**Product brief: withdrawable 40.5 kV circuit breaker truck**

**Who and why**
- Builders of metal-clad switchgear need an indoor three-pole circuit breaker on wheels, which rolls out for service and needs no gas handling on site.

**Duty (IEC 62271-100)**
- 40.5 kV, 1250 A, 50 Hz; breaks 25 kA, makes 63 kA peak, carries 25 kA for 4 s
- Insulation: 95 kV for a minute, 185 kV impulse
- O – 0.3 s – CO – 180 s – CO; closes within 100 ms, ready again within 15 s
- Main-circuit loss at most 350 W, without fans
- 220 V DC, at most 3 A a circuit; must trip at 70 % voltage
- Without supply: made ready and closed by hand, at most 300 N

**Safety**
- Can't be racked while closed, nor closed between positions
- Stands safely on a 5° ramp

**Cabinet (fixed)**
- Contacts Ø49 in insulating spouts, 300 mm apart, 1105 and 1505 mm above the rails
- Test to service position: 610 mm, by the site's crank (14 mm square, 200 mm arm), at most 100 N
- Rails 880 mm apart
- Holes for Ø18 latch pins at heights 593 and 653, in posts 1150 mm apart there
- Shutters lifted by a Ø28 roller on each side, height 311
- Earthing rail 30 × 10 on edge, 304 mm off centre, top at 32
- 58-pin control socket

**Limits for the withdrawn truck**
- 1100 mm deep, 1800 mm high, 450 kg

**Business**
- 400 a year
- Works cost at most €7,000; tooling at most €150,000
- The maker is a mid-sized switchgear firm with machining, sheet-metal, welding, coating and high-voltage test shops. Its suppliers offer forging, every kind of casting, extrusion, pressing, plastics, resin and rubber moulding, springs, plating, heat treatment, furnace brazing and electronics.

## Design

**Loads from the cabinet and the fault**

The cabinet fixes the contacts, rails and latch holes, so the freedom lies in what stands between them. At 63 kA peak, conductors 300 mm apart push each other with 2·10⁻⁷ × 63,000² / 0.3 = 2650 N per metre. Racking must push six contacts home: with 24 fingers each at 35 N and friction of 0.2, that is 144 × 35 × 0.2 ≈ 1000 N. With wheels and shutters I allow 1500 N. The duty asks for a closing 0.3 s after an opening, so the energy for it must be stored while the breaker is still closed.

**Vacuum bottles, upright in epoxy**

No gas on site points to vacuum interrupters, which need only a 20 mm gap. Laid in line with the contact arms they would fail on depth: 553 mm from arm root to contact tip, 272 mm of interrupter and a 400 mm insulating rod make 1225 mm against 1100. So they stand upright, on a deck at 690 mm, with the rods below.

Open bottles between post insulators would save a mould. But the upper terminals are 164 mm wide, which leaves 136 mm of air between phases, and at about 0.5 kV/mm a 185 kV impulse wants some 370 mm. Each pole therefore gets a closed epoxy housing, 900 mm high with its cap. Inside it, a skirt 200 mm long hangs from the ledge that carries the lower terminal, and lengthens the surface path to the deck. Cooling air enters each pole mainly at its lower spout and leaves at the upper one.

**Arms that stay seated in a fault**

Each arm is a copper tube Ø50 × 6 of 829 mm², which carries 1250 A at 1.5 A/mm². A solid bar of the same section would be Ø32.5 and have only 41 % of the bending strength. A solid Ø50 bar would add 28 kg over six arms.

The fault bends an arm at its root with 2650 × 0.553² / 2 = 405 N m, or about 540 as it rings. An M16 tie rod, tightened to 65 kN, holds the tube's Ø60/46 foot on the terminal, and the foot starts to lift at 65,000 N × 11.9 mm = 774 N m. To the moving stem the current passes through a hundred 0.1 mm foils, 50 mm wide, at 2.5 A/mm². They are welded only at their ends, so they slide on each other as they bend.

**One spring closes three poles**

I allow 185 J for a closing, of which the springs take about 93. Drawn from the supply in 100 ms that would be 1850 W, or 8.4 A against the 3 A allowed, and nothing would close without supply. A coil spring stores it instead: from 1635 to 4520 N over the 60 mm stroke of a 30 mm crank, (1635 + 4520) / 2 × 0.06 = 185 J.

A 75 rpm gear motor drives two pawls in turn on a ratchet wheel of 7.5° pitch. The way to the latch takes about 13 turns, or just under 11 s. By hand, a loose bar in a lever on the same shaft turns the wheel through a pawl of its own. The peak of about 109 N m is 218 N at 500 mm.

A cam then swings the main shaft by 14.4°. The ends of its three 100 mm cranks rise 25 mm: 20 of gap, and 5 that load the contact springs to 2600 N each. The same stroke loads the opening springs, so a closed breaker holds the energy for its own opening.

**A latch that a weak coil can release**

The contact springs turn the shaft back with 3 × 2600 × 0.1 = 780 N m. Caught at the crank's radius, that would be 7800 N; the latch roller sits on a 264 mm arm, where it is 2950 N, plus the opening springs' share. The latch's tip is an arc about its own pivot, so the load doesn't turn it. The trip solenoid pushes on an 80 mm arm, and a needle bearing carries the latch.

**The truck pulls itself in**

Nobody pushes 1500 N by hand, and the cabinet offers only holes to hold on to. So a cross beam latches into the posts with four Ø18 pins and stays there, while a screw moves the truck. With Tr28 × 8 the crank needs 1500 × 12 mm × (0.106 + 0.155) ≈ 4.7 N m, or 24 N at 200 mm, for 76 turns. At a lead angle of 6° the thread might creep when greased, so a sprung bar locks the screw at both ends of the travel.

**One knob for the interlocks**

A flat blade runs back from a knob on the beam through the truck. Turned on edge, it lets the bar out of the screw and lifts a slide that blocks closing. A closed breaker holds that slide down, so the knob can't turn. The blade has two narrow necks, which stand in the truck's front wall only in the test and service positions; anywhere else it can't be turned back. A flag on it fouls the latch rods until both latches are home.

**Where the tooling money goes**

At 400 a year, case, beam, panel and covers are laser-cut and folded steel, powder coated, which needs no press tools. The aluminium terminals, 1200 of each kind, are sand cast with 2° of draft and milled where they carry current; two die-casting tools would take much of the tooling budget. Moulds go where the shape needs them: pressure-gelled housings and pull rods, compression-moulded caps and shrouds, silicone injected over arms and interrupters, and injection-moulded window frames and handle dishes. The 57,600 contact fingers a year justify a blanking tool. The ratchet wheel is investment cast with its teeth. Shafts and pins are turned, and the cam is milled and case hardened.

Motor, solenoids, oil dampers, switches, stroke counter, sprag clutch, bearings, clamping levers, terminal strip and plug are bought.

**Order of assembly**

The case is welded and coated, then gets its earth contact, wheels with their parking screws, and control plate. The mechanism is built and tried on the bench between two 10 mm plates, and slides in from the front. The poles are lowered onto the deck, their rods are joined to the main shaft's cranks, and gap and wipe are set through windows in the rear. Then follow caps and arms, cable riser, shutter rails, brace, beam with screw, and last the panel and cover.

**Check against the brief**

- Cabinet interfaces: met, but for the crank's swing. Its arm must turn at least 19 mm in front of the screw's guard ring to pass a latch handle; to be tested with the site's crank, and the handle made shallower if it fouls. The pins reach 15 mm into each post; drawn back, they clear it by 10 mm, and the beam by 5 mm. The travel is 610 mm. Contacts stand at 1105 and 1505 mm, 300 mm apart, wheels 880 mm apart and shutter rollers at 311 mm; the earth jaws overlap the rail by 14 mm.
- Depth and height: met, 989 mm of 1100 from contact tips to knob, and 1615 mm of 1800.
- Mass: estimated at 350 to 395 kg; to be weighed.
- Breaking, making, the O – 0.3 s – CO sequence, 4 s current, heating at 1250 A and insulation: to be type tested. Bare contacts stand 227 mm apart between phases and rely on the cabinet's spouts.
- Loss: about 3 × 1250² × 60 µΩ = 280 W; to be tested. If that is the cold resistance, 60 K of warming adds about 24 % and leaves almost nothing under the 350 W allowed, so the hot path must be worked out first.
- Closing within 100 ms: contacts should touch about 40 ms after the latch lets go; to be tested. With stiff grease an estimated 30 J is spare at the worst point, but only 13 J with still stiffer grease and a weak spring.
- Ready in 15 s: just under 11 s at rated motor speed; to be tested under load.
- Supply: met by the coils, of which the largest takes 440 W, or 2 A; the motor's starting current is to be tested. It can be several times the running 0.8 A; above 3 A the motor needs a limiter, which isn't in the model yet.
- Tripping at 70 %: an estimated 69 N against the 38 needed, or 55 N with a hot coil; to be tested.
- Hand charging: about 230 N with friction; to be tested. The closing button has about the same arm on the latch as the closing solenoid, which starts with 80 N; its push is to be measured.
- Crank force: 24 N calculated; to be tested. On a jammed truck with a well-greased thread, 100 N gives about 8 kN of thrust. The beam should yield near 10.8 kN, which a 140 N push would reach. That stays open: the beam must be made stronger, or the buyer asked for a crank that slips at 25 N m.
- Interlocks: provided for in every position; to be tested with a forced knob.
- 5° ramp: met by calculation with all four wheels braked; to be tested. On free wheels 395 kg pull downhill with about 340 N, so over each wheel a clamping lever turns an M10 screw down on the tread. A hand's 70 N on the 70 mm arm gives 4.9 N m, which presses with about 4.9 / (0.2 × 0.01) = 2450 N. At a friction of 0.15 that holds 370 N a wheel, or about 1500 N in all. Brakes on the front wheels alone would need a friction of 0.20 on the ramp, since with the rear downhill these wheels carry only 43 % of the load; all four need 0.09. Until the levers are tight, the truck must be held or chocked; chocks have still to be added. On its 380 mm wheelbase the truck should tip forward at about 11°, or 8.5° if someone runs the beam out on the open floor; to be tested.
- Works cost and tooling: not costed; both sums are due before release. Folded sheet and sand castings serve them, while eight moulds, a blanking tool, casting patterns and wax dies draw on the tooling budget.

design.py (build123d, millimetres) builds the pieces and their assembly, and ends with product, the parts list, where each made piece names the folder of its shop programs. Part 1 of 6:

FILE: design.py
"""Withdrawable indoor vacuum circuit breaker truck, 40.5 kV, 1250 A, 25 kA.

The front panel faces +x and the contact arms -x; left is -y. It stands open and discharged, with the racking beam home.
Angles in the x-z plane count from +x toward +z.
"""

from collections import defaultdict
from math import acos, asin, atan2, copysign, cos, degrees, dist, hypot, radians, sin, tan

from build123d import *


# Case
case_rear, case_front, case_half, case_bottom, case_top = -120, 280, 410, 52, 690
side_t, deck_t, wall_t = 5, 8, 4
case_inner, deck_under = case_half - side_t, case_top - deck_t
wall_x, shelf_z, floor_z = -36, 510, 66  # inside of the rear wall, underside of the rear box, top of the floor
recess_x, recess_z = 248, 545  # the recess that takes the beam
stand = [(275, 700), (275, 900), (199, 900), (195, 811), (148, case_top)]
stand_bolts, rib_bolt = [(226, 782), (257, 850)], (257, 720)
nut_wall_bolts = [(214, 666), (214, 568)]
cleat_size, cleat_bolts = (10, 80, 30), [(-25, 666), (25, 666)]
post_bolts = [(250, 495), (236, 300)]
lift_studs = [(-68, 588), (164, 588)]
rear_window, rear_window_z = (166, 87), 603.5
rear_ports = [(-300, 250), (0, 250), (300, 250), (160, 165)]
earth_bar_y, earth_bolts, earth_pad = 266, (17, 62, 107), (130, 40)  # the pad is left bare on both faces of the floor
earth_rail_y, earth_rail_top = 304, 32  # the cabinet's earthing rail, 30 x 10 on edge along the whole travel
earth_bar_t, earth_bar_bend = 8, 12  # thinner than the rail, which so spreads the jaws against their springs
earth_jaw_xs, earth_jaw_zs, earth_jaw_t, earth_jaw_flat, earth_flare = (-43, 43), (18, 54), 4, 40, (20, 15)
earth_pins, earth_pin_l, earth_spring_l = [(-9, 43), (9, 43)], 40, 24
shim_t = 1  # nominal; the fitter picks each shim from 0.1 to 2
press = 0.02  # what a seat for a dowel or a bearing is made under its size

# Running gear
wheel_d, wheel_w, track_half = 160, 36, 440
wheel_hub_d, wheel_web, wheel_rim = 62, 7, 8
axle_z, axle_d, axle_thread = wheel_d / 2, 20, 20
wheel_seat = 47 - press  # 47 N7, for a 6204 bearing on each side of a rib
wheel_xs, stay_xs = (-198, 182), (-88, 47)
parking_screw_l, parking_spring_l = 25, 13  # the screw's tip stands 3 over the wheel until it is turned down
carrier_rear, carrier_front, carrier_w, carrier_top = -330, 265, 60, 175
cheek_windows = [(-75, 37), (57, 172), (192, 252)]  # where the side plate backs the cheek
carrier_gap, carrier_end_holes = carrier_w - 2 * wall_t, [(y, z) for y in (-14, 14) for z in (92, 156)]
rail_rear, rail_front, rail_y, rail_low, rail_top, rail_flange = -310, 259, 500, 269, 329, 45
rail_bolts = [(-91, 302), (184, 302)]
angle_bolts = [(x, 248) for x in (-85, 50, 185)]
prop_x, prop_bolts = -278, (-254, -227)
shutter_roller_at, shutter_roller_d, shutter_roller_l = (-297, 311), 28, 70

# Poles; heights count from the pole's foot
phase_pitch, lower_arm, arm_spacing = 300, 415, 400
phases, upper_arm = (-phase_pitch, 0, phase_pitch), lower_arm + arm_spacing
column_d, column_core, bore_d, bore_mouth = 200, (180, 176), 160, 164
head_size, head_z, cap_z, pole_h, cap_wall, cap_roof = (210, 220), 714, 750, 900, 4, 6
pole_bolts = [(x, y) for x in (-70, 70) for y in (-68, 68)]
cap_screws, cap_cove, notch_lean = [(0, -95.5), (0, 95.5)], 2.5, 3
ledge_low, ledge_top, ledge_d, seat_z = 340, 370, 80, 780
ledge_bolts = [(x, y) for x in (-20, 20) for y in (-46, 46)]
skirt_d, skirt_t, skirt_l = 129, 5, 200
shed_zs = [88 + 15 * k for k in range(10)] + [651, 667]
spout_d, spout_bore, spout_x, shroud_l, shroud_wall = 110, 86, -164, 92, 4
brace_z, brace_x, brace_t, brace_h, strut_t = 410, 195, 28, 60, 12
strut_dowel_d, strut_dowel_l, strut_dowels = 12, 45, [(brace_t / 2, z) for z in (-15, 15)]
insert_d, insert_l, insert_thread, cap_insert_d, cap_insert_l = 22, 38, 28, 10, 16
mould_draft, sand_draft = 0.6, 2

# Contact arms and tulips
arm_root, arm_l, arm_d, arm_bore, sleeve_d, sleeve_start = -62, 461, 50, 38, 55, 23
arm_foot_d, arm_foot_bore, arm_foot_l = 60, 46, 10
arm_head_l, arm_neck_d, arm_cone, nut_pocket, tie_rod_l = 57, 40, (4, 30), 19, 550
tulip_x, tulip_l, tulip_r, fixed_contact_d = -555, 60, 34, 49
fingers, finger_t, disc_t, garter_d, garter_free, garter_places = 24, 4, 3, 5, 48, (6, 15, 45, 54)
finger_play = 0.5  # in the disc's slots, so that the thickest strip still rocks freely

# Vacuum interrupter and its drive rod; heights count from the pole's foot
gap, wipe = 20, 5
bottle_d, bottle_bore, ceramic_l, bottle_mid, lid_h, lid_t = 125, 109, 125, 629, 10, 2
bottle_low, bottle_top = bottle_mid - 1 - ceramic_l, bottle_mid + 1 + ceramic_l
stem_d, stem_end, stem_flat, stem_flat_l, contact_d, contact_t, contact_z = 36, 444, 16.5, 95, 68, 14, 640
bellows_z, bellows_l = bottle_low - lid_h + lid_t, 85
shield_d, shield_l, shield_t, shield_lip, hood_d, hood_l = 104, 75, 1, 3.5, 70, 14
fixed_thread, moving_thread, stem_flats, rod_flats, flats_l = 38, 34, 32, 24, 12
end_shield_d, end_shield_l, jacket_t, jacket_rib, jacket_pitch = 100, 26, 3, 6, 24
guide_ring_d, guide_ring_t, guide_seat, guide_flange, guide_screws = 70, 8, 46, 6, [(x, y) for x in (-20.5, 20.5) for y in (-20.5, 20.5)]
arc_slots, arc_slot_w, arc_slot_y = 4, 5, 20
link_t, link_w, link_foil, link_screws, link_bow_x, link_ends = 10, 50, 0.1, [(34, -14), (34, 14)], 44, (23, -22)
terminal_t, terminal_web, fin_h, lug_front, arm_seat_d, fixture_holes = 18, 15, 60, -28, arm_foot_d + 1, [(-32, -64), (32, 64)]
air_holes = [(s * x, s * y) for s in (-1, 1) for x, y in ((0, 37), (0, 62), (32, -62))]
upper_plan, lower_plan_d, lower_flat, terminal_rear, terminal_round, terminal_spot = (166, 164), 148, 71, -50, 5, 13
pull_rod_low, pull_rod_l, rod_insert_d, stud_depth, socket_depth = -60, 400, 28, 40, 85
rod_core_d, rod_crimp, ferrule_round, cushion_size, cushion_t = 18, 45, 4, (17, 42), 8
seat_t, seat_spigot, contact_spring_l, trunnion_d, stud_l, socket_thread, socket_neck = 6, (27, 8), 90, 32, 44, 40, 14
rod_end_zs, rod_end_threads, rod_collar, rod_collar_t = (-62, 184), (29, 48), trunnion_d / 2 + 2 * seat_t + contact_spring_l, 14

# Main shaft
main_at, main_d, journal_d, housing_square = (100, 472), 40, 30, 50
crank_r, cam_arm, latch_arm, damper_arm, stop_arm, lock_arm = 100, 175, 264, 112, 80, 140
half_swing = degrees(asin((gap + wipe) / 2 / crank_r))
hub_d, hub_l, cheek_t, cheek_y, rocker_y, rocker_t = 64, 84, 10, 30, 140, 12
key_w, key_h, key_l, key_seat, keyway_depth = 12, 8, 80, 5, 3.3  # DIN 6885
roller_float, pin_float = 1, 1.5  # the welded fork is not machined on its faces
opening_z, paddle_x, opening_spring_l = 342, 82, 112
damper_shelf, damper_block, damper_screws, damper_stroke = 426, (78, 40, 25), [(19.5, -12.5), (51, -12.5)], 11
buffer_h = 15

# Spring mechanism
plate_y, plate_t, plate_front = 110, 10, 278
plate_out = plate_y + plate_t
bar_size, bar_zs, bar_bolt_y = 25, (130, 335), 70
cam_at, cam_d, cam_w, cam_base, cam_roller_d, cam_hub_root = (175, 298), 25, 18, 30, 40, 2
cam_rise, cam_fall, cam_let_down = (339, 228), (222, 197), 1.8  # the angles between which the lobe rises, and lets the roller down on the trip latch
cam_overlift = 1.5  # past the latched place; bending and play under 6 kN take 0.5 of it
cam_roller_w, latch_roller_d, latch_roller_w, prop_w, prop_edge = 21, 30, 13.8, 12, 1.5
ratchet_y, ratchet_w, ratchet_r, ratchet_root, ratchet_hub_d, ratchet_teeth, cut_teeth, first_tooth = -51.5, 23, 70, 65, 40, 48, 35, 49
charged_angle, catch_angle, catch_r, catch_roller_d, close_reach, close_overlap = 198, -134, 48, 22, 104, 9
catch_stud_l, catch_shank_l, catch_pocket = 23, 11, (24, 9)  # stud track roller KR22, and the room for its nut
backstop_seat, backstop_edge = 35 + press, 0.8  # 35 n6, for a CSK35
backstop_reach, backstop_angle, backstop_pin_d, backstop_float = 125, 132, 12, 1
backstop_ring_d, backstop_eye_d, backstop_arm_w, backstop_arm_t = 80, 32, 20, 12  # the ring passes the closing latch as the camshaft goes in
motor_at, motor_l, motor_shaft_d, throw, lobe_d, collar_offset = (243, 115), 160, 14, 5.5, 31, 16.7
strap_l, strap_offset, strap_guide, pawl_t, pawl_leans = 130, 8, 107, 7, (0, 1.5)
strap_post_d, strap_post_l, strap_post_flats, strap_post_thread, strap_screw_l = 14, 46, (12, 14), 13, 30
fork_w, fork_gap, fork_throat, fork_top, pawl_pin_d = 15, 7.4, 10, 16, 8
hand_lever_y, hand_lever_t, hand_lever_half, hand_lever_l, hand_socket = -28, 20, 11, 116, (14, 55)
hand_rest, hand_swing, hand_pawl_turn, hand_pawl_lean, carrier_foot, carrier_step, lever_bush_d = -12, 31, 62.5, -3.2, (75, 97), 26, 28
pawl_tip = [(7, 31.5), (-3.8, 34.3)]
lobe_ys = (strap_offset - pawl_t / 2 - 0.2, collar_offset - 5)
motor_foot, motor_screws = floor_z + 20, [(x, y) for x in (-20, 20) for y in (-12, 32)]
trip_at, latch_t, release_angle, close_latch_y = (168, 183), 10, 13.5, -70
latch_shaft_d, latch_journal_d, latch_hub_d = 22, 13.99, 30  # journals 14 h6, for HK1412 needle bearings
trip_axle_d, trip_axle_end, trip_hub_d, trip_sleeve, trip_arm_y, trip_arm_t, trip_ring_t = 24.99, 19.96, 40, (27, 33), 81, 8, 2  # axle 25 h6, for an HK2538
trip_drop, trip_stroke, trip_run_up, trip_solenoid_screws, trip_spacer_size = 80, 12, 4, [(-75, 0), (-35, 0)], (26, 30)
latch_buffer_size, close_buffer_arm, trip_buffer_arm, close_rest_arm, close_rod_gap, trip_rod_gap = (8.1, 20, 10), 24, 38, 28, 0.3, 3
close_flats, close_flat_ys, slide_w, keyhole_play = 8, (plate_out + 4, plate_out + 11), 28, 0.1
trigger_y, trigger_w, solenoid_drop, solenoid_screws, release_screws = 84, 12, 46, [(-56, -9), (-56, 9)], [(14, 0), (26, 0)]
spring_crank_r, spring_rod_l, spring_y, abutment_z = 30, 176, -182, 240
closing_spring_d, closing_wire, closing_spring_l, spring_guide_d, spring_guide_t = 102, 11.5, 164, 108, 2
closing_lock_studs, closing_lock_drop, closing_lock_rebound = [(253, 290), (253, 350)], 8, 4
counter_shaft, counter_arm = (261, 200), 11
abutment_bolts = [(x, z) for x in (-45, 45) for z in (-23, 37)]
switch_at, switch_crank_r, switch_y, switch_screws = (266, 259), 43, 168, [(0, -40), (0, -70)]
switch_arm_t, jaw_play, jaw_screws = 4, 0.3, [(192, 13), (208, 13)]
button_plate_screws = [(y, z) for y in (-115, 115) for z in (172, 325)]
counter_screws, return_spring_l, pawl_spring_l, pawl_peg, solenoid_stroke = [(0, -17), (0, 17)], 30, 28, 23, 10.5

# Fascia openings, as y and z
button_y, button_z, button_d, button_l, button_stroke = 82, 238, 22, 11, 11
button_back, button_stem, button_thread, button_guide_d, button_guide_l = 7, 8, 12, 30, 34  # from the back of the button plate
position_window, charge_window, counter_window, crank_hole = (0, 259), (77, 299), (-88, 197), (10, 139)
charging_slot, charging_slot_w = [(hand_lever_y, 271), (hand_lever_y, 341)], 16

# Racking beam
racking_stroke, screw_d, screw_pitch, screw_y, screw_z = 610, 28, 8, -150, 647
thread_rear, thread_front, screw_tail, crank_square = -512, 231, -536, 14
guide_d, guide_z, tie_d, tie_z, striker_x, striker_t = 20, 608, 14, 587, -500, 15
beam_rear, beam_front, beam_half, beam_low, beam_top = 250, 305, 570, 550, 685
beam_web, beam_lip, beam_lip_t = beam_front - wall_t, 15, 2
stiffener_size, stiffener_ys = (20, 5), (-400, 240)
nut_d, nut_l, nut_flange, nut_screw_y, nipple_depth = 40, 56, 14, 36, 34
run_out_d, run_out_depth, run_out_offset, run_out_turn = 26, 2.7, 5, 60  # the recesses that cut the nut's thread off blunt
guide_half, guide_under, guide_over = 17, 34, 16
screw_core, thread_gap, nut_bore, nut_root, backlash = 19, 0.634 * screw_pitch, 20, 29, 0.3  # Tr28 x 8 LH, DIN 103: clockwise racks in
guide_block_l = recess_x - side_t - striker_x - racking_stroke
block_screws = [(y, z) for y in (-50, 50) for z in (580, 655)]
guard_screws = [(-15, 582), (15, 582)]
latch_pin_x, latch_pin_zs, latch_pin_d, latch_travel = 272, (593, 653), 18, 25
bracket_w, bracket_screw_zs, yoke_t = 60, (575, 660), 16
bracket_holes = [(x, z) for x in (259, 286) for z in (566, 669)]
yoke_y = beam_half - bracket_w - yoke_t
grip_z, grip_y, grip_span, grip_reach, tell_tale_y = 592, 320, 100, 48, 470
latch_spring_z, latch_spring_l = 623, 60
lock_pin_y, lock_guide_size, lock_guide_front, lock_spring_l, lock_pin_margin = 310, 20, beam_web - 7, 22, 2.5
knob_y, spindle_d, blade_size, blade_tail, blade_root = 155, 12, (20, 6), -527, 287
blade_r, blade_neck, blade_neck_l, blade_lead, over_centre = 0.8, 7, 9, 2, 0.4
blade_bush_bore, blade_bush_l, blade_bush_screws = 20.75, 14, [(0, -19), (0, 19)]
flag_reach, flag_drop, latch_rod_d, latch_rod_tips = 32, 18.5, 10, {-1: knob_y - 19.5, 1: knob_y + 33}
lock_head_l, lock_thread, lock_nose_d, lock_nose_l, lock_hole_d, lock_entry = 18, 8, 7, 6, 8.5, 4
cleat_ys, backing_h, backing_gap = (screw_y - 92, screw_y + 92), 55, 0.8
interlock_lift, slide_y, slide_lug_z, slide_foot = (blade_size[0] - blade_size[1]) / 2, plate_out + 4.2, 438, 22
shoe_zs, shoe_play = (490, 525), 2.5

# Front panel and covers
panel_x, panel_t, panel_half, panel_low, panel_top, panel_rim = 290, 2, 560, 694, 1615, 28
panel_back, rib_t = panel_x - panel_t, 3
panel_screw_y, panel_screw_zs = 425, (830, 1130, 1430)
window_y, window_z, window_size, window_t, pane_size, pane_t, pane_r = 210, 1358, (220, 148), 10, (200, 130), 4, 38
gasket_t, gasket_squeeze, moulded_wall = 3, 0.6, 2.5
window_screws = [(y, z) for y in (-101, 101) for z in (-65, 65)]
dish_y, dish_z, dish_size, bail_size, bail_d, bail_offset = 335, 1088, (88, 132), (52, 92), 9, 28.9
dish_cup, dish_flange, dish_depth, dish_corner = (72, 108), 6.5, 16, 4.5
dish_screws = [(u * (dish_size[0] / 2 - dish_corner), v * (dish_size[1] / 2 - dish_corner)) for u in (-1, 1) for v in (-1, 1)]
strip_size, strip_z = (900, 70), 960
pocket_mouth, pocket_ys, pocket_zs, pocket_x, pocket_t = (-310, -20, 742, 872), (-345, 230), (735, 878), 195, 1.5
pocket_screws = [(y, z) for y in (-175, 175) for z in (720, 892)]
gland_at, plug_size, plug_entry, conduit_d = (222, 190), (132, 56), (36, -75), 27
plug_at, bail_x = (pocket_x + 2, -125, pocket_zs[0] + plug_size[1] / 2), panel_x + 3
conduit_tie_ys, conduit_tie_z = (-195, -122), 858
conduit_loops = [[(225, 145, 820), (260, 35, 852), (295, -60, 848), (335, -140, 820), (335, -235, 815), (270, -290, 840)],
                 [(215, -40, 850), (240, -10, 805), (270, -50, 765), (300, -120, 757), (315, -190, 757), (305, -250, 760), (265, -275, 780)]]
cover_t, cover_zs = 2, (68, 543)
cover_screw_y, cover_screw_zs = 375, (87, 305, 523)
fascia_size, fascia_z, fascia_depth, fascia_t, legend_size = (550, 412), 305, 13, 1.5, (296, 336)
legend_z, vent_size, vent_zs = 281, (400, 3), [458 + 12 * k for k in range(4)]
fascia_x = case_front + cover_t + fascia_depth

# Controls
control_x, control_y, control_half, control_top, control_t, control_bolts = 140, 268, 118, 305, 3, (-90, 90)
control_face = control_x + control_t
terminals_z, terminal_pitch, terminal_ways, earth_stud = 240, 8, 24, (372, 150)
board_at, board_size, board_t, standoff_l = (270, 120), (150, 80), 1.6, 10
board_holes = [(u, v) for u in (-69, 0, 69) for v in (-34, 34)]
riser_y, riser_z, riser_t, riser_screws, riser_ties, riser_clips = 208, 295, 3, (-18, 18), (370, 450, 530), (370, 480, 590)
tie_lane, clip_lane, control_lead_d = -17, 8, 16
limit_at, limit_base, limit_lift, limit_dwell, limit_cam_ys, limit_pin_y = (136.5, 311), 21, 3, 122, (plate_out + 3.2, plate_out + 19), plate_out + 10.3
plate_clips = {"limit": (105, 222), "fork": (170, 124), "trunk": (110, 105), "front": (195, 105)}  # where a lead lies on a mechanism plate
wall_clips, wall_clip_z, block_clip, edge_clip = (-60, 60, 180), 556, (-62, -28), (157, 280)  # and on the nut wall, the guide block and the control plate
floor_clip, pillar_at, pillar_l, pillar_thread = (228, 192), (252, 176), 60, 10

# Standard parts, by thread
PITCH = {3: 0.5, 4: 0.7, 5: 0.8, 6: 1, 8: 1.25, 10: 1.5, 12: 1.75, 16: 2}
HEX = {3: (5.5, 2, 2.4), 4: (7, 2.8, 3.2), 5: (8, 3.5, 4.7), 6: (10, 4, 5.2), 8: (13, 5.3, 6.8), 10: (16, 6.4, 8.4),
       12: (18, 7.5, 10.8), 16: (24, 10, 14.8)}  # across flats, head height, nut height
CAP = {3: (5.5, 2.5), 4: (7, 3), 5: (8.5, 4), 6: (10, 5), 8: (13, 6), 10: (16, 8), 12: (18, 10), 16: (24, 14)}  # head, key
BUTTON = {4: (7.6, 2.2, 2.5), 5: (9.5, 2.75, 3), 6: (10.5, 3.3, 4), 8: (14, 4.4, 5)}  # head, its height, key
WASHER = {6: (6.4, 12, 1.6), 8: (8.4, 16, 1.6), 10: (10.5, 20, 2), 12: (13, 24, 2.5)}  # ISO 7089: bore, outside, thickness
LARGE_WASHER = {10: (10.5, 30, 2.5), 12: (13, 37, 3)}  # ISO 7093
SPRING_WASHER = {4: (4.3, 9, 1), 10: (10.5, 23, 2.5), 16: (17, 39, 4)}  # DIN 6796, pressed flat
CONICAL_WASHER = {8: (8.2, 18, 1.4), 16: (16.4, 32, 2.5)}  # NF E 25-511, pressed flat
LOCK_WASHER = {6: (6.4, 11, 0.7), 8: (8.4, 15, 0.8), 10: (10.5, 18, 0.9)}  # DIN 6798 A, pressed flat
LOCK_NUT = {6: 7, 10: 11.4, 12: 14.4, 16: 19.6}  # ISO 7040: height
WELD_NUT = {6: (11, 5, 8, 0.75), 8: (14, 6.5, 10.5, 0.9), 10: (17, 8, 12.5, 1.15)}  # DIN 929: across flats, height, pilot hole, pilot's length
SPRING_PIN = {3: (0.6, 0.6, 6.32), 4: (0.8, 0.75, 11.24), 5: (1, 1, 17.54), 6: (1.2, 1.3, 26.04), 8: (1.5, 1.8, 42.76)}  # ISO 8752: wall, taper, kN in double shear
CLINCH_SHANK, CLINCH_D, CLINCH_H = 8.7, 11, 4  # self-clinching nut M6
CLIP_T, CLIP_REACH, WIDE_CLIP_REACH = 1.2, 12, 15  # nylon P-clip: band, and from the cable to the screw

# Microswitch V3 with a roller lever
V3_SIZE, V3_T, V3_HOLES = (27.8, 15.9), 10.3, [(-11.1, 5.15), (11.1, -5.15)]
V3_HINGE, V3_ROLLER, V3_ROLLER_D, V3_FREE, V3_WORKED = (-11.5, 8.2), (25, 3.6), 4.8, 6.89, 1  # the lever's slope when free and when worked
V3_TABS = {"COM": (-9, -7.95), "NC": (13.9, 4.5), "NO": (13.9, -1.5)}

# Thrust ball bearing 51104
THRUST_BORE, THRUST_OD, THRUST_H, THRUST_WASHER = 20, 35, 10, 3.5

# Drawn cup needle bearings: bore, outside, length, the cup's wall, and the needles
HK1412, HK2538 = (14, 20, 12, 1, 2), (25, 32, 38, 1, 2.5)
NEEDLE_BORE, NEEDLE_OD = HK1412[:2]

# Sprag clutch bearing CSK35
SPRAG_BORE, SPRAG_RACE, SPRAG_OD, SPRAG_W = 35, 46, 72, 17

X, Y, Z = Vector(1, 0, 0), Vector(0, 1, 0), Vector(0, 0, 1)


def polar(r, angle, centre=(0, 0)):
    return centre[0] + r * cos(radians(angle)), centre[1] + r * sin(radians(angle))


def bearing_of(a, b):
    """The angle at which b lies from a."""
    return degrees(atan2(b[1] - a[1], b[0] - a[0]))


def about(centre, spots):
    return [(centre[0] + u, centre[1] + v) for u, v in spots]


def shifted(spots, du=0, dv=0):
    return about((du, dv), spots)


# Places that follow from the linkage
trunnion_at = polar(crank_r, 180 + half_swing, main_at)
cam_roller_at = polar(cam_arm, 270 + half_swing, main_at)
latch_roller_at = polar(latch_arm, 270 + half_swing, main_at)
latched_at = polar(latch_arm, 270 - half_swing, main_at)
cam_crest = dist(polar(cam_arm, 270 - half_swing, main_at), cam_at) - cam_roller_d / 2 + cam_overlift
overtravel = degrees(cam_overlift / cam_arm)
trip_tip, trip_set, trip_lifted = dist(latched_at, trip_at) - latch_roller_d / 2, bearing_of(trip_at, latched_at), 5.6
close_at, close_set = polar(close_reach, catch_angle + 90, polar(catch_r, catch_angle, cam_at)), catch_angle + 270
latch_tip = close_reach - catch_roller_d / 2
counter_pin_at = counter_shaft[0] - counter_arm, counter_shaft[1] + closing_lock_drop / 2
stud_shoulder = stem_end - link_t - SPRING_WASHER[16][2] - pull_rod_low - pull_rod_l
shimmed_half = case_inner - shim_t
rocker_nose_at = polar(lock_arm, half_swing, main_at)
damper_x, stop_x = (polar(arm, 180 + half_swing, main_at)[0] for arm in (damper_arm, stop_arm))
switch_swing = degrees(asin(dist(main_at, switch_at) / switch_crank_r * sin(radians(half_swing)))) - half_swing
switch_crank_angle = bearing_of(switch_at, main_at) - switch_swing
switch_pin_at = polar(switch_crank_r, switch_crank_angle, switch_at)
switch_arm_angle = bearing_of(main_at, switch_pin_at)
strap_post_at = motor_at[0], motor_at[1] + strap_guide
plate_threads = about(cam_at, abutment_bolts) + shifted(damper_screws, damper_x, damper_shelf) + closing_lock_studs + [strap_post_at]
buffer_offset = (trigger_w + latch_buffer_size[1]) / 2
close_rest_at, trip_rest_at = (close_at[0] + trigger_w / 2 + 4, close_at[1] + close_rest_arm), (trip_at[0] + buffer_offset, trip_at[1] + trip_buffer_arm)
close_end_at, trip_end_at = (polar(buffer_offset, 180 + release_angle, polar(arm, 90 + release_angle, pivot))
                             for pivot, arm in ((close_at, close_buffer_arm), (trip_at, trip_buffer_arm)))
housing_screws = [(u * housing_square / 2, v * housing_square / 2) for u in (-1, 1) for v in (-1, 1)]
rocker_hub_y = plate_out + 2.5 + hub_l / 2
key_ys = (-phase_pitch, -rocker_hub_y, rocker_hub_y, phase_pitch)
camshaft_pin_ys = (-143, -74, 20, 96)  # spring crank, ratchet wheel, cam, charge drum
ratchet_shoulder = camshaft_pin_ys[1] - 11 - ratchet_y
backstop_y, backstop_pin_at = ratchet_y + ratchet_shoulder - SPRAG_W / 2, polar(backstop_reach, backstop_angle, cam_at)
seat_pin_z = cam_at[1] - spring_crank_r - spring_rod_l
strip_screws = [(s * (terminal_ways * terminal_pitch / 2 + 7), 0) for s in (-1, 1)]
switch_arm_y = rocker_y + (rocker_t + switch_arm_t) / 2
switch_crank_y = switch_arm_y + switch_arm_t / 2 + 1
pawl_pegs = [(ratchet_y + s * strap_offset, motor_at[1] + s * throw + strap_l + pawl_peg) for s in (1, -1)]
top_pawl_at = motor_at[0], motor_at[1] + throw + strap_l
hand_pawl_at = polar(dist(cam_at, top_pawl_at), bearing_of(cam_at, top_pawl_at) + hand_pawl_turn)  # on the charging lever
hand_spring_at = polar(7 + pawl_spring_l, hand_pawl_turn + hand_pawl_lean, polar(pawl_peg, hand_pawl_turn + hand_pawl_lean + 90, hand_pawl_at))
hand_stop_zs = [cam_at[1] + (x - cam_at[0]) * tan(radians(angle)) + s * hand_lever_half / cos(radians(angle))
                for s, x, angle in ((-1, plate_front + wall_t, hand_rest), (1, plate_front, hand_rest + hand_swing))]
trip_hub_end = -HK2538[2] / 2 - 0.5
catch_hole = polar(catch_r, catch_angle - charged_angle)
earth_lug_x, earth_lug_t = control_face + LOCK_WASHER[6][2] + HEX[6][2], 0.8
lock_bar_l = knob_y - blade_size[0] / 2 - lock_head_l + lock_thread - screw_y - THRUST_BORE / 2 + lock_entry
blade_necks = [recess_x - side_t / 2 - travel - blade_root for travel in (0, racking_stroke)]
lock_clip_x = lock_guide_front - lock_guide_size - lock_spring_l
nut_phase = (thread_rear + screw_pitch / 2 - recess_x + side_t + shim_t) % screw_pitch
roller_reach = V3_HINGE[1] + polar(hypot(*V3_ROLLER), bearing_of((0, 0), V3_ROLLER) + V3_WORKED)[1] + V3_ROLLER_D / 2
test_switch_x, service_switch_x = side_t - roller_reach, roller_reach - guide_block_l  # on the guide block
interlock_switch_at = (close_at[0] + 13, close_at[1] - slide_foot - roller_reach)


# Sketches and features. A sketch across X is drawn in y and z, one across Y in x and z, one across Z in x and y.


def across(axis, at):
    return {"X": Plane.YZ.offset(at), "Y": Plane.XZ.offset(-at), "Z": Plane.XY.offset(at)}[axis]


def pad(sketch, axis, start, end, mode=Mode.ADD, draft=0):
    way = {"X": X, "Y": Y, "Z": Z}[axis] * (1 if end > start else -1)
    faces = [face if face.normal_at().dot(way) > 0 else -face for face in (across(axis, start) * sketch).faces()]
    extrude(faces, amount=abs(end - start), dir=way, taper=draft, mode=mode)


def cut(sketch, axis, start=-2000, end=2000, draft=0):
    pad(sketch, axis, start, end, Mode.SUBTRACT, draft)


def tapped(d, axis, mouth, depth, *spots):
    """Blind threads; the core hole runs three pitches further. A negative depth goes against the axis."""
    cut(discs(d, *spots), axis, mouth, mouth + depth)
    cut(discs(round(d - PITCH[d] + 0.01, 1), *spots), axis, mouth, mouth + depth + copysign(3 * PITCH[d], depth))


def drilled(d, depth, *mouths):
    """Blind holes with the drill's point, each along the z of its place."""
    hole = Solid.revolve((Plane.XZ * outline((0, 0), (d / 2, 0), (d / 2, depth), (0, depth + 0.3 * d))).face(), 360, Axis.Z)
    add([mouth * hole for mouth in mouths], mode=Mode.SUBTRACT)


def pilots(d, *spots):
    """The holes that centre weld nuts."""
    return discs(WELD_NUT[d][2], *spots)


def stud(d, shoulder, tip, pitch=None):
    """The corners of a threaded end, from its shoulder over the relief to its chamfered tip."""
    pitch = copysign(pitch or PITCH[d], tip - shoulder)
    r, root = d / 2, d / 2 - 0.75 * abs(pitch)
    return [(root, shoulder), (root, shoulder + 2 * pitch), (r, shoulder + 2 * pitch), (r, tip - 0.75 * pitch), (root, tip)]


def turn(*corners, mode=Mode.ADD):
    """Revolves an outline of (radius, z) corners about Z."""
    revolve(Plane.XZ * outline(*corners), Axis.Z, mode=mode)


def discs(d, *spots):
    with BuildSketch(mode=Mode.PRIVATE) as sketch:
        with Locations(*(spots or [(0, 0)])):
            Circle(d / 2)
    return sketch.sketch


def boxes(size, r, *spots):
    with BuildSketch(mode=Mode.PRIVATE) as sketch:
        with Locations(*(spots or [(0, 0)])):
            RectangleRounded(*size, r) if r else Rectangle(*size)
    return sketch.sketch


def oblong(u0, u1, v0, v1, r=0):
    return boxes((abs(u1 - u0), abs(v1 - v0)), r, ((u0 + u1) / 2, (v0 + v1) / 2))


def hexagon(flats):
    return outline(*[polar(flats / 2 / cos(radians(30)), 60 * k) for k in range(6)])


def outline(*corners):
    """A polygon; a third number rounds that corner."""
    face = Face(Wire.make_polygon([c[:2] for c in corners]))
    for u, v, r in (c for c in corners if len(c) == 3):
        face = face.fillet_2d(r, [face.vertices().sort_by_distance((u, v, 0))[0]])
    return Sketch([face if face.normal_at().Z > 0 else -face])


def lever(a, ra, b, rb):
    """Two round ends and their tangents."""
    way, spread = bearing_of(a, b), degrees(acos((ra - rb) / dist(a, b)))
    a1, a2, b1, b2 = (polar(r, way + s * spread, c) for c, r in ((a, ra), (b, rb)) for s in (1, -1))
    return Sketch([Face(Wire([Edge.make_three_point_arc(a1, polar(ra, way + 180, a), a2), Edge.make_line(a2, b2),
                              Edge.make_three_point_arc(b2, polar(rb, way, b), b1), Edge.make_line(b1, a1)]))])


def folded(t, *line, r=None):
    """The section of a sheet of thickness t along its middle line, bent to an inside radius of r, or else of t."""
    ways, r = [bearing_of(a, b) for a, b in zip(line, line[1:])], r or t
    sides = {1: [], -1: []}
    for point, before, after in zip(line, ways[:1] + ways, ways + ways[-1:]):
        bend = (after - before + 180) % 360 - 180
        for side, corners in sides.items():
            corner = polar(t / 2 / cos(radians(bend / 2)), before + bend / 2 + 90 * side, point)
            corners.append((*corner, r if bend * side > 0 else r + t) if abs(bend) > 1 else corner)
    return outline(*sides[-1], *sides[1][::-1])


def blended(sketch, r):
    """Rounds the inside corners of an outline, as a cutter leaves them."""
    face = sketch.face()
    hollow = [v for v in face.vertices() if sum(face.is_inside((*polar(0.2, angle, (v.X, v.Y)), 0)) for angle in range(1, 360, 6)) > 31]
    return Sketch([face.fillet_2d(r, hollow)])


# Standard parts


def make_bolt(d, length):
    flats, head, _ = HEX[d]
    with BuildPart() as part:
        turn((0, 0), (flats / 2, 0), (flats * 0.58, head / 7), (flats * 0.58, head * 6 / 7), (flats / 2 - 0.1, head), (0, head))
        pad(hexagon(flats + 0.01), "Z", 0, head, Mode.INTERSECT)
        pad(discs(d), "Z", -length, 0)
    return part.part


def make_cap_screw(d, length):
    head, key = CAP[d]
    with BuildPart() as part:
        turn((0, -length), (d / 2, -length), (d / 2, 0), (head / 2, 0), (head / 2, 0.9 * d), (head / 2 - 0.1 * d, d), (0, d))
        cut(hexagon(key), "Z", 0.45 * d, d)
    return part.part


def make_button_screw(d, length):
    head, high, key = BUTTON[d]
    with BuildPart() as part:
        turn((0, -length), (d / 2, -length), (d / 2, 0), (head / 2, 0), (head / 2, high, 0.8 * high), (0, high))
        cut(hexagon(key), "Z", 0.4 * high, high)
    return part.part


def make_set_screw(d, length):
    with BuildPart() as part:
        turn((0, -length), (d / 2 - 0.6, -length), (d / 2, 0.6 - length), (d / 2, 0), (0, 0))
        cut(hexagon(d / 2), "Z", -0.39 * length, 0)
    return part.part


def make_shoulder_screw(length):
    """ISO 7379, 8 across with an M6 thread; its shoulder stands on z = 0."""
    with BuildPart() as part:
        turn((0, -11), (3, -11), (3, 0), (3.99, 0), (3.99, length), (6.5, length), (6.5, length + 5.5, 0.6), (0, length + 5.5))
        cut(hexagon(4), "Z", length + 2.2, length + 5.5)
    return part.part


def key_outline(y=0):
    return lever((0, y - (key_l - key_w) / 2), key_w / 2, (0, y + (key_l - key_w) / 2), key_w / 2)


def make_key():
    with BuildPart() as part:
        pad(key_outline(), "Z", 0, key_h)
    return part.part


def make_earthing_brush():
    """A sprung brush in a holder that screws in, drawn as it bears on the guide rod."""
    tip = guide_d / 2 - 0.025 - guide_half
    with BuildPart() as part:
        turn((0, tip), (2.5, tip), (2.5, -5), (4, -5), (4, 0), (0, 0))
        pad(hexagon(10), "Z", 0, 14)
    return part.part


def make_weld_nut(d):
    flats, high, pilot, length = WELD_NUT[d]
    with BuildPart() as part:
        pad(hexagon(flats), "Z", 0, high)
        pad(discs(pilot - 0.05), "Z", -length, 0)
        cut(discs(d), "Z")
    return part.part


def make_lock_nut(d):
    flats, _, high = HEX[d]
    with BuildPart() as part:
        pad(hexagon(flats), "Z", 0, high)
        turn((0, high), (0.47 * flats, high), (0.47 * flats, LOCK_NUT[d], 0.12 * d), (0, LOCK_NUT[d]))
        cut(discs(d), "Z")
    return part.part


def make_nut(d, high=None):
    with BuildPart() as part:
        pad(hexagon(HEX[d][0]) - discs(d), "Z", 0, high or HEX[d][2])
    return part.part


def make_dome_nut(d):
    flats, r = HEX[d][0], 0.475 * HEX[d][0]
    with BuildPart() as part:
        turn((0, 0), (flats / 2, 0), (flats * 0.58, 0.1 * d), (flats * 0.58, 0.7 * d), (flats / 2 - 0.05, 0.8 * d), (r, 0.8 * d), (r, 2 * d, r - 0.2), (0, 2 * d))
        pad(hexagon(flats + 0.01), "Z", 0, 2 * d, Mode.INTERSECT)
        cut(discs(d), "Z", 0, 1.2 * d)
    return part.part


def make_ring(bore, outside, length):
    """Washers, sleeves, bearing rings, plain bushes and coil springs."""
    with BuildPart() as part:
        pad(discs(outside) - discs(bore), "Z", 0, length)
    return part.part


def make_pin(d, length):
    with BuildPart() as part:
        pad(discs(d), "Z", 0, length)
        chamfer(part.edges().filter_by(GeomType.CIRCLE), d / 12)
    return part.part


def make_spring_pin(d, length):
    """From z = 0 down."""
    r, (wall, taper, _) = d / 2, SPRING_PIN[d]
    with BuildPart() as part:
        turn((r - wall, 0), (r - wall / 2, 0), (r, -taper), (r, taper - length), (r - wall / 2, -length), (r - wall, -length))
        cut(oblong(-0.06 * d, 0.06 * d, -d, 0), "Z")
    return part.part


def make_flanged_bush(bore, outside, length, flange):
    wall = (outside - bore) / 2
    with BuildPart() as part:
        pad(discs(flange), "Z", 0, wall)
        pad(discs(outside), "Z", wall - length, 0)
        cut(discs(bore), "Z")
    return part.part


def make_thrust_housing_washer():
    return make_ring(THRUST_BORE + 1, THRUST_OD, THRUST_WASHER)


def make_thrust_shaft_washer():
    """With the ring that the caged balls fill."""
    with BuildPart() as part:
        pad(discs(THRUST_OD - 0.2) - discs(THRUST_BORE), "Z", THRUST_H - THRUST_WASHER, THRUST_H)
        pad(discs(THRUST_OD - 2) - discs(THRUST_BORE + 2), "Z", THRUST_WASHER, THRUST_H - THRUST_WASHER)
    return part.part


def make_needle_cup(bore, outside, length, wall, needle):
    lip, r, bend = bore / 2 + 0.2 * needle, outside / 2, 0.8 * wall
    with BuildPart() as part:
        turn((lip, 0), (r, 0, bend), (r, length, bend), (lip, length))
        cut(discs(outside - 2 * wall), "Z", wall, length - wall)
    return part.part


def make_needles(bore, outside, length, wall, needle):
    """The ring that the caged needles fill."""
    with BuildPart() as part:
        pad(discs(bore + 2 * needle - 0.04) - discs(bore), "Z", wall + 0.1, length - wall - 0.1)
    return part.part


def make_sprag_inner_ring():
    with BuildPart() as part:
        turn((SPRAG_BORE / 2, 0, 1.1), (SPRAG_RACE / 2, 0), (SPRAG_RACE / 2, SPRAG_W), (SPRAG_BORE / 2, SPRAG_W, 1.1))
    return part.part


def make_grease_nipple():
    with BuildPart() as part:
        turn((1.25, -5.5), (2.4, -5.5), (3, -4.9), (3, 3), (2.45, 4.4), (2.45, 5.8), (3.25, 6.8), (3.25, 7.9), (1.6, 10.5), (0, 10.5), (0, 3), (1.25, 3))
        pad(hexagon(7) - discs(6), "Z", 0, 3)
    return part.part


def make_clinch_stud(length):
    with BuildPart() as part:
        turn((0, 0), (3, 0), (3, length - 0.6), (2.4, length), (0, length))
    return part.part


def make_clinch_nut():
    with BuildPart() as part:
        turn((3, -0.9), (CLINCH_SHANK / 2, -0.9), (CLINCH_SHANK / 2, 0), (CLINCH_D / 2, 0), (CLINCH_D / 2, CLINCH_H), (3, CLINCH_H))
    return part.part


def make_pillar():
    with BuildPart() as part:
        pad(discs(1.18 * HEX[4][0]), "Z", 0, pillar_l)
        chamfer(part.edges().filter_by(GeomType.CIRCLE), 0.08 * HEX[4][0])
        pad(Rot(0, 0, 30) * hexagon(HEX[4][0]), "Z", 0, pillar_l, Mode.INTERSECT)
        for z in (0, pillar_l - pillar_thread):
            cut(discs(4), "Z", z, z + pillar_thread)
    return part.part


def make_circlip(groove, outside, t):
    with BuildPart() as part:
        pad(discs(outside) - discs(groove) - oblong(0, outside, -1, 1), "Z", 0, t)
    return part.part


def make_headed_pin(d, grip):
    """A pin under a head at z = 0, with a grinding relief, and the groove for an E-clip 12 beyond its grip."""
    with BuildPart() as part:
        pad(discs(d + 6), "Z", 0, 3)
        pad(discs(d - 0.03), "Z", -grip - 4, 0)
        cut(discs(d) - discs(d - 0.6), "Z", -1.5, 0)
        cut(discs(d) - discs(12), "Z", -grip - 1.35, -grip)
    return part.part


def make_p_clip(d, reach=CLIP_REACH):
    """The cable runs along Y."""
    centre, end = (0, d / 2 + CLIP_T), reach + 5
    with BuildPart() as part:
        pad(discs(d + 2 * CLIP_T, centre) + oblong(0, end, 0, 2 * CLIP_T + 0.2), "Y", -5, 5)
        fillet(part.edges().filter_by(Axis.Z).group_by(Axis.X)[-1], 4)
        cut(discs(d, centre) + oblong(0, end, CLIP_T, CLIP_T + 0.2), "Y")
        cut(discs(4.4, (reach, 0)), "Z")
    return part.part


def make_microswitch_body():
    tabs = boxes((0.5, 16), 0, V3_TABS["COM"]) + boxes((16, 0.5), 0, V3_TABS["NC"], V3_TABS["NO"])
    with BuildPart() as part:
        pad(boxes(V3_SIZE, 1), "Z", 0, V3_T)
        pad(tabs, "Z", V3_T / 2 - 2.4, V3_T / 2 + 2.4)
        for z in (0, V3_T - 2.4):
            pad(boxes((3, 2), 0, V3_HINGE), "Z", z, z + 2.4)
        cut(discs(1.6, V3_HINGE), "Z", 1, V3_T - 1)
        cut(discs(4, (6.3, V3_T / 2)), "Y", 2, 8)
        cut(discs(3.1, *V3_HOLES), "Z")
    return part.part


def make_microswitch_lever():
    """With its roller and plunger, as it stands free in the body."""
    (x, y), mid, sloped = V3_ROLLER, V3_T / 2, Pos(*V3_HINGE) * Rot(0, 0, V3_FREE)
    with BuildPart() as part:
        for sketch, half in ((discs(1.4), 4.05), (oblong(0, x, 0.4, 0.9), 2.2), (discs(1.6, V3_ROLLER), 2.5), (discs(V3_ROLLER_D, V3_ROLLER), 1.6)):
            pad(sloped * sketch, "Z", mid - half, mid + half)
        for s in (-1, 1):
            pad(sloped * oblong(x - 1.5, x + 1.5, 0.4, y + 0.2), "Z", mid + s * 1.7, mid + s * 2.2)
        pad(discs(3, (6.3, mid)), "Y", 6.85, 10.85)
    return part.part


# Case and running gear


def make_side_plate():
    with BuildPart() as part:
        pad(outline((case_rear, case_bottom), (case_front, case_bottom), (case_front, recess_z), (recess_x, recess_z, 3),
                    (recess_x, stand[0][1], 3), *stand, (case_rear, case_top, 6)), "Y", -side_t / 2, side_t / 2)
        cut(discs(40, main_at), "Y")
        cut(discs(44, (122, 195)), "Y")  # spare conduit entry
        cut(discs(13, (134, 622), *lift_studs), "Y")
        cut(discs(11, *[(x, axle_z) for x in (*stay_xs, wheel_xs[1])], *stand_bolts, rib_bolt), "Y")
        cut(discs(11, *nut_wall_bolts, *post_bolts), "Y")
        cut(pilots(10, *rail_bolts) + pilots(8, *angle_bolts), "Y")
        cut(discs(6, *about(main_at, housing_screws)), "Y")
    return part.part


def make_deck():
    with BuildPart() as part:
        pad(oblong(case_rear, recess_x, -case_inner, case_inner), "Z", 0, deck_t)
        cut(discs(bore_d, *[(0, y) for y in phases]), "Z")
        cut(discs(13.5, *[spot for y in phases for spot in shifted(pole_bolts, 0, y)]), "Z")
        cut(discs(32, gland_at), "Z")  # M32 x 1.5
        cut(discs(6, *[(control_face + 20, riser_y + y) for y in riser_screws]), "Z")
    return part.part


def make_deck_cleat():
    """One on each side of the nut leads the racking thrust into the deck, and holds the deck down against the contact springs"""
    thick, wide, high = cleat_size
    with BuildPart() as part:
        pad(oblong(-wide / 2, wide / 2, -high, 0) - discs(10, *shifted(cleat_bolts, 0, -deck_under)), "X", -thick, 0)
    return part.part


def make_slide_backing():
    """Keeps the interlock slide from bending aside when the knob is forced"""
    with BuildPart() as part:
        pad(outline((-20, 0), (20, 0), (20, -backing_h, 6), (-20, -backing_h, 6)), "Y", -side_t, 0)
    return part.part


def make_rear_box():
    x, z = case_rear + wall_t / 2, shelf_z + wall_t / 2
    with BuildPart() as part:
        pad(folded(wall_t, (x, deck_under), (x, z), (wall_x, z)), "Y", -case_inner, case_inner)
        cut(boxes(rear_window, 4, *[(y, rear_window_z) for y in phases]), "X")
        cut(outline((screw_y - 28, 560, 4), (screw_y + 28, 560, 4), (screw_y + 28, 673, 27), (screw_y - 28, 673, 27)), "X")
        cut(discs(26, (knob_y, screw_z)), "X")
        cut(boxes((44, rear_window[0]), 15, *[((case_rear + wall_x) / 2, y) for y in phases]), "Z")  # air for the poles
    return part.part


def make_rear_wall():
    x, z = wall_x - wall_t / 2, floor_z - wall_t / 2
    with BuildPart() as part:
        pad(folded(wall_t, (x, shelf_z), (x, z), (case_front, z)), "Y", -case_inner, case_inner)
        cut(boxes((38, 40), 2, *rear_ports), "X")
        cut(discs(6, *[(y + u, z + v) for y, z in rear_ports for u in (-28, 28) for v in (-34, -58)]), "X")
        cut(discs(11, *[(s * bar_bolt_y, z) for s in (-1, 1) for z in bar_zs]), "X")
        cut(discs(9, (-phase_pitch, opening_z), (phase_pitch, opening_z)), "X")
        cut(boxes((230, 240), 15, (125, -260)) + boxes((190, 190), 15, (100, 0)) + boxes((110, 90), 15, (65, 175)), "Z")  # cooling air comes in here
        cut(boxes((earth_pad[0] + 16, 90), 8, (earth_bolts[1], 335)), "Z")  # the earth bar hangs through this
        cut(discs(11, (motor_at[0], -bar_bolt_y), (motor_at[0], bar_bolt_y), *[(x, earth_bar_y) for x in earth_bolts]), "Z")
        cut(discs(12, *shifted(motor_screws, motor_at[0])), "Z")  # the motor's screws come out through these
        cut(pilots(6, *[(control_x + 20, control_y + y) for y in control_bolts]), "Z")
        cut(discs(4, *shifted([floor_clip], CLIP_REACH)), "Z")
    return part.part

def make_nut_wall():
    x, y = recess_x - side_t / 2, shimmed_half - side_t / 2
    with BuildPart() as part:
        pad(folded(side_t, (196, -y), (x, -y), (x, y), (196, y)), "Z", recess_z, deck_under)
        cut(pilots(10, *nut_wall_bolts), "Y")
        cut(lever((screw_y, screw_z), 18, (screw_y, tie_z), 10) + oblong(screw_y - 20, screw_y + 20, guide_z - guide_under - 11, tie_z - 4, 3), "X")
        cut(discs(9, *[(screw_y + s * nut_screw_y, z) for s in (-1, 1) for z in (screw_z, guide_z)]), "X")
        cut(discs(11, *[spot for y in cleat_ys for spot in shifted(cleat_bolts, y)]), "X")
        for size in (blade_size, blade_size[::-1]):  # the blade turns in this cross only at its necks
            cut(boxes([side + 1.5 for side in size], 1.5, (knob_y, screw_z)), "X")
        cut(discs(blade_neck + 5, (knob_y, screw_z)), "X")
        cut(discs(4, *shifted(blade_bush_screws, knob_y, screw_z)), "X")
        cut(discs(4, *[(y, wall_clip_z + CLIP_REACH) for y in wall_clips]), "X")
    return part.part


def make_wall_shim():
    """Fills what the welded case leaves beside the nut wall"""
    with BuildPart() as part:
        pad(oblong(198, 236, recess_z + 7, deck_under - 2, 3) - discs(11, *nut_wall_bolts), "Y", -shim_t / 2, shim_t / 2)
    return part.part


def make_cover_post_right():
    x, y = case_front - wall_t / 2, -wall_t / 2
    with BuildPart() as part:
        pad(folded(wall_t, (222, y), (x, y), (x, -45)), "Z", floor_z + 4, recess_z - 5)
        cut(discs(11, *post_bolts), "Y")
        cut(pilots(6, *[(cover_screw_y - case_inner, z) for z in cover_screw_zs]), "X")
    return part.part


def mirrored(piece):
    with BuildPart() as part:
        add(piece)
        mirror(about=Plane.XZ, mode=Mode.REPLACE)
    return part.part


def make_cover_post_left():
    return mirrored(make_cover_post_right())


def make_earth_bar():
    """Its web hangs over the cabinet's earthing rail and carries the jaws"""
    z, half = floor_z + earth_bar_t / 2, earth_pad[0] / 2
    with BuildPart() as part:
        pad(folded(earth_bar_t, (earth_bar_y - earth_pad[1] / 2, z), (earth_rail_y, z), (earth_rail_y, earth_rail_top + 3), r=earth_bar_bend), "X", -half, half)
        cut(discs(11, *[(x - earth_bolts[1], earth_bar_y) for x in earth_bolts]), "Z")
        cut(discs(8.2, *[spot for x in earth_jaw_xs for spot in shifted(earth_pins, x)]), "Y")
    return part.part


def make_earth_jaw():
    """Two pairs bridge the earth bar's web and the rail, from before the test position to the service position; a fault current draws them tighter"""
    x, y, (flare, angle) = earth_jaw_flat / 2, earth_jaw_t / 2, earth_flare
    with BuildPart() as part:
        pad(folded(earth_jaw_t, polar(flare, 180 - angle, (-x, y)), (-x, y), (x, y), polar(flare, angle, (x, y))), "Z", *earth_jaw_zs)
        cut(discs(8.5, *earth_pins), "Y")
    return part.part


def make_earth_spring():
    return make_ring(9, 13, earth_spring_l)


def carrier_holes():
    cut(oblong(carrier_rear, prop_x, 0, axle_z), "Y")
    cut(discs(11, *[(x, axle_z) for x in wheel_xs + stay_xs]), "Y")
    cut(discs(6, *[(x + u, z) for x in (-69, 82.5, 234) for u in (0, 19) for z in (90, 120)]), "Y")


def make_wheel_carrier_right():
    y, z = (carrier_w - wall_t) / 2, carrier_top - wall_t / 2
    with BuildPart() as part:
        pad(folded(wall_t, (-carrier_w / 2, z), (y, z), (y, case_bottom)), "X", carrier_rear, carrier_front)
        carrier_holes()
        cut(pilots(8, *[(x, 0) for x in prop_bolts]) + pilots(10, *[(x, 0) for x in wheel_xs]), "Z")
    return part.part


def make_wheel_carrier_left():
    return mirrored(make_wheel_carrier_right())


def make_carrier_cheek():
    """The carrier is too deep to fold as one channel, so its inner cheek is welded on"""
    with BuildPart() as part:
        pad(oblong(carrier_rear, carrier_front, case_bottom, carrier_top - wall_t), "Y", -wall_t / 2, wall_t / 2)
        carrier_holes()
        for rear, front in cheek_windows:
            cut(oblong(rear, front, axle_z + 18, carrier_top - 15, 10), "Y")
    return part.part


def make_carrier_end():
    y, top = carrier_gap / 2, carrier_top - wall_t
    with BuildPart() as part:
        pad(outline((-y, axle_z), (y, axle_z), (y, top, wall_t), (-y, top)) - discs(20, (0, 126)), "X", -wall_t / 2, wall_t / 2)
        cut(discs(6, *carrier_end_holes), "X")
    return part.part


def make_wheel():
    r, w, seat, hub, web = wheel_d / 2, wheel_w / 2, wheel_seat / 2, wheel_hub_d / 2, wheel_web / 2
    half = [(21, 4), (seat, 4), (seat, w - 1), (seat + 0.5, w), (hub, w), (hub + 2, web, 3), (r - wheel_rim - 2, web, 3), (r - wheel_rim, w), (r - 2, w), (r, w - 2)]
    with BuildPart() as part:
        turn(*half, *[(u, -v, *blend) for u, v, *blend in half[::-1]])
    return part.part


def make_axle():
    with BuildPart() as part:
        pad(discs(axle_d), "Z", 0, carrier_gap)
        chamfer(part.edges().filter_by(GeomType.CIRCLE), 0.5)
        cut(discs(8.5), "Z")
        cut(discs(10), "Z", 0, axle_thread)
        cut(discs(10), "Z", carrier_gap - axle_thread, carrier_gap)
    return part.part


def make_wheel_spacer():
    """It leaves end float, so that the axle's bolts don't load the balls."""
    return make_ring(axle_d + 0.2, 26, (carrier_gap - wheel_w) / 2 - 0.15)


def make_parking_screw():
    """A clamping lever whose screw brakes a wheel; while the truck rolls, its arm lies along the carrier"""
    with BuildPart() as part:
        pad(discs(10), "Z", -parking_screw_l, 0)
        pad(discs(20), "Z", 0, 30)
        pad(lever((0, 0), 8, (70, 0), 6), "Z", 20, 30)
    return part.part


def make_parking_spring():
    """Keeps the parking screw from creeping down on the wheel"""
    return make_ring(13, 16, parking_spring_l)


def make_rail_angle_right():
    y, z = wall_t / 2, rail_low - wall_t / 2
    with BuildPart() as part:
        pad(folded(wall_t, (y, 232), (y, z), (carrier_w + 10, z)), "X", rail_rear, rail_front)
        cut(discs(9, *angle_bolts), "Y")
        cut(pilots(8, *[(x, track_half - case_half) for x in prop_bolts]), "Z")
    return part.part


def make_rail_angle_left():
    return mirrored(make_rail_angle_right())


def make_shutter_rail_right():
    y, low, top = -wall_t / 2, rail_low + wall_t / 2, rail_top - wall_t / 2
    with BuildPart() as part:
        pad(folded(wall_t, (-rail_flange, low), (y, low), (y, top), (-rail_flange, top)), "X", rail_rear, rail_front)
        cut(discs(11, *rail_bolts), "Y")
        cut(discs(10.5, shutter_roller_at), "Y")
    return part.part


def make_shutter_rail_left():
    return mirrored(make_shutter_rail_right())


def make_rail_ramp():
    with BuildPart() as part:
        pad(folded(2, (30, 1), (0, 1), polar(28, 155, (0, 1))), "Y", -17, 17)
    return part.part


def make_rail_prop():
    t, high = side_t, rail_low - wall_t - carrier_top
    with BuildPart() as part:
        pad(folded(t, (63, t / 2), (t / 2, t / 2), (t / 2, high - t / 2), (63, high - t / 2)), "Y", -20, 20)
        cut(discs(9, *[(x - prop_x, 0) for x in prop_bolts]), "Z")
    return part.part


def make_rail_spacer():
    return make_ring(11, 20, rail_y - wall_t - case_half)


def make_roller_pin():
    with BuildPart() as part:
        turn((0, -16), *stud(10, 0, -16)[::-1], (8.95, 0), (8.95, shutter_roller_l + 1), (12, shutter_roller_l + 1),
             (12, shutter_roller_l + 5), (11, shutter_roller_l + 6), (0, shutter_roller_l + 6))
    return part.part


def make_shutter_roller():
    return make_ring(18, shutter_roller_d, shutter_roller_l)


def make_lifting_collar():
    return make_ring(13, 22, 16)


def make_lifting_keeper():
    with BuildPart() as part:
        pad(lever((0, 0), 13, (0, 20), 4) - discs(13), "Y", -side_t / 2, side_t / 2)
    return part.part


# Poles


def anchor(d, length):
    """The outline of a knurled insert, down from its face; the resin keys into its two grooves."""
    r = d / 2
    grooves = [corner for z in (-round(0.3 * length), -round(0.65 * length)) for corner in ((r, z), (r - 2, z), (r - 2, z - 5), (r, z - 5))]
    return [(r, 0), *grooves, (r, -length, 3), (0, -length)]


def spanner_flats(across_flats, z):
    cut(boxes((2 * across_flats, across_flats), 0, (0, -across_flats), (0, across_flats)), "Z", z, z + flats_l)


def shed(z):
    """A creepage rib round the rear half of the column."""
    rims = [across("Z", z + rise) * outline((0, -86 - out), (0, 86 + out), (-99 - out, 86 + out, 23 + out), (-99 - out, -86 - out, 23 + out))
            for rise, out in ((-6, 0), (-1, 7), (1, 7), (6, 0))]
    return Solid.make_loft([rim.face().outer_wire() for rim in rims], ruled=True)


def insert_places():
    """Four inserts in a pole's foot, four under its upper terminal, and one for the brace."""
    return [*[toward((x, y, z), way) for z, way in ((0, -Z), (seat_z, Z)) for x, y in pole_bolts], toward((brace_x, 0, brace_z), X)]


def pole_head():
    """The block under the cap, rounded underneath."""
    with BuildPart(mode=Mode.PRIVATE) as head:
        pad(boxes(head_size, 14), "Z", head_z - 10, cap_z - 1)
        fillet(head.edges().group_by(Axis.Z)[0], 13)
    return head.part
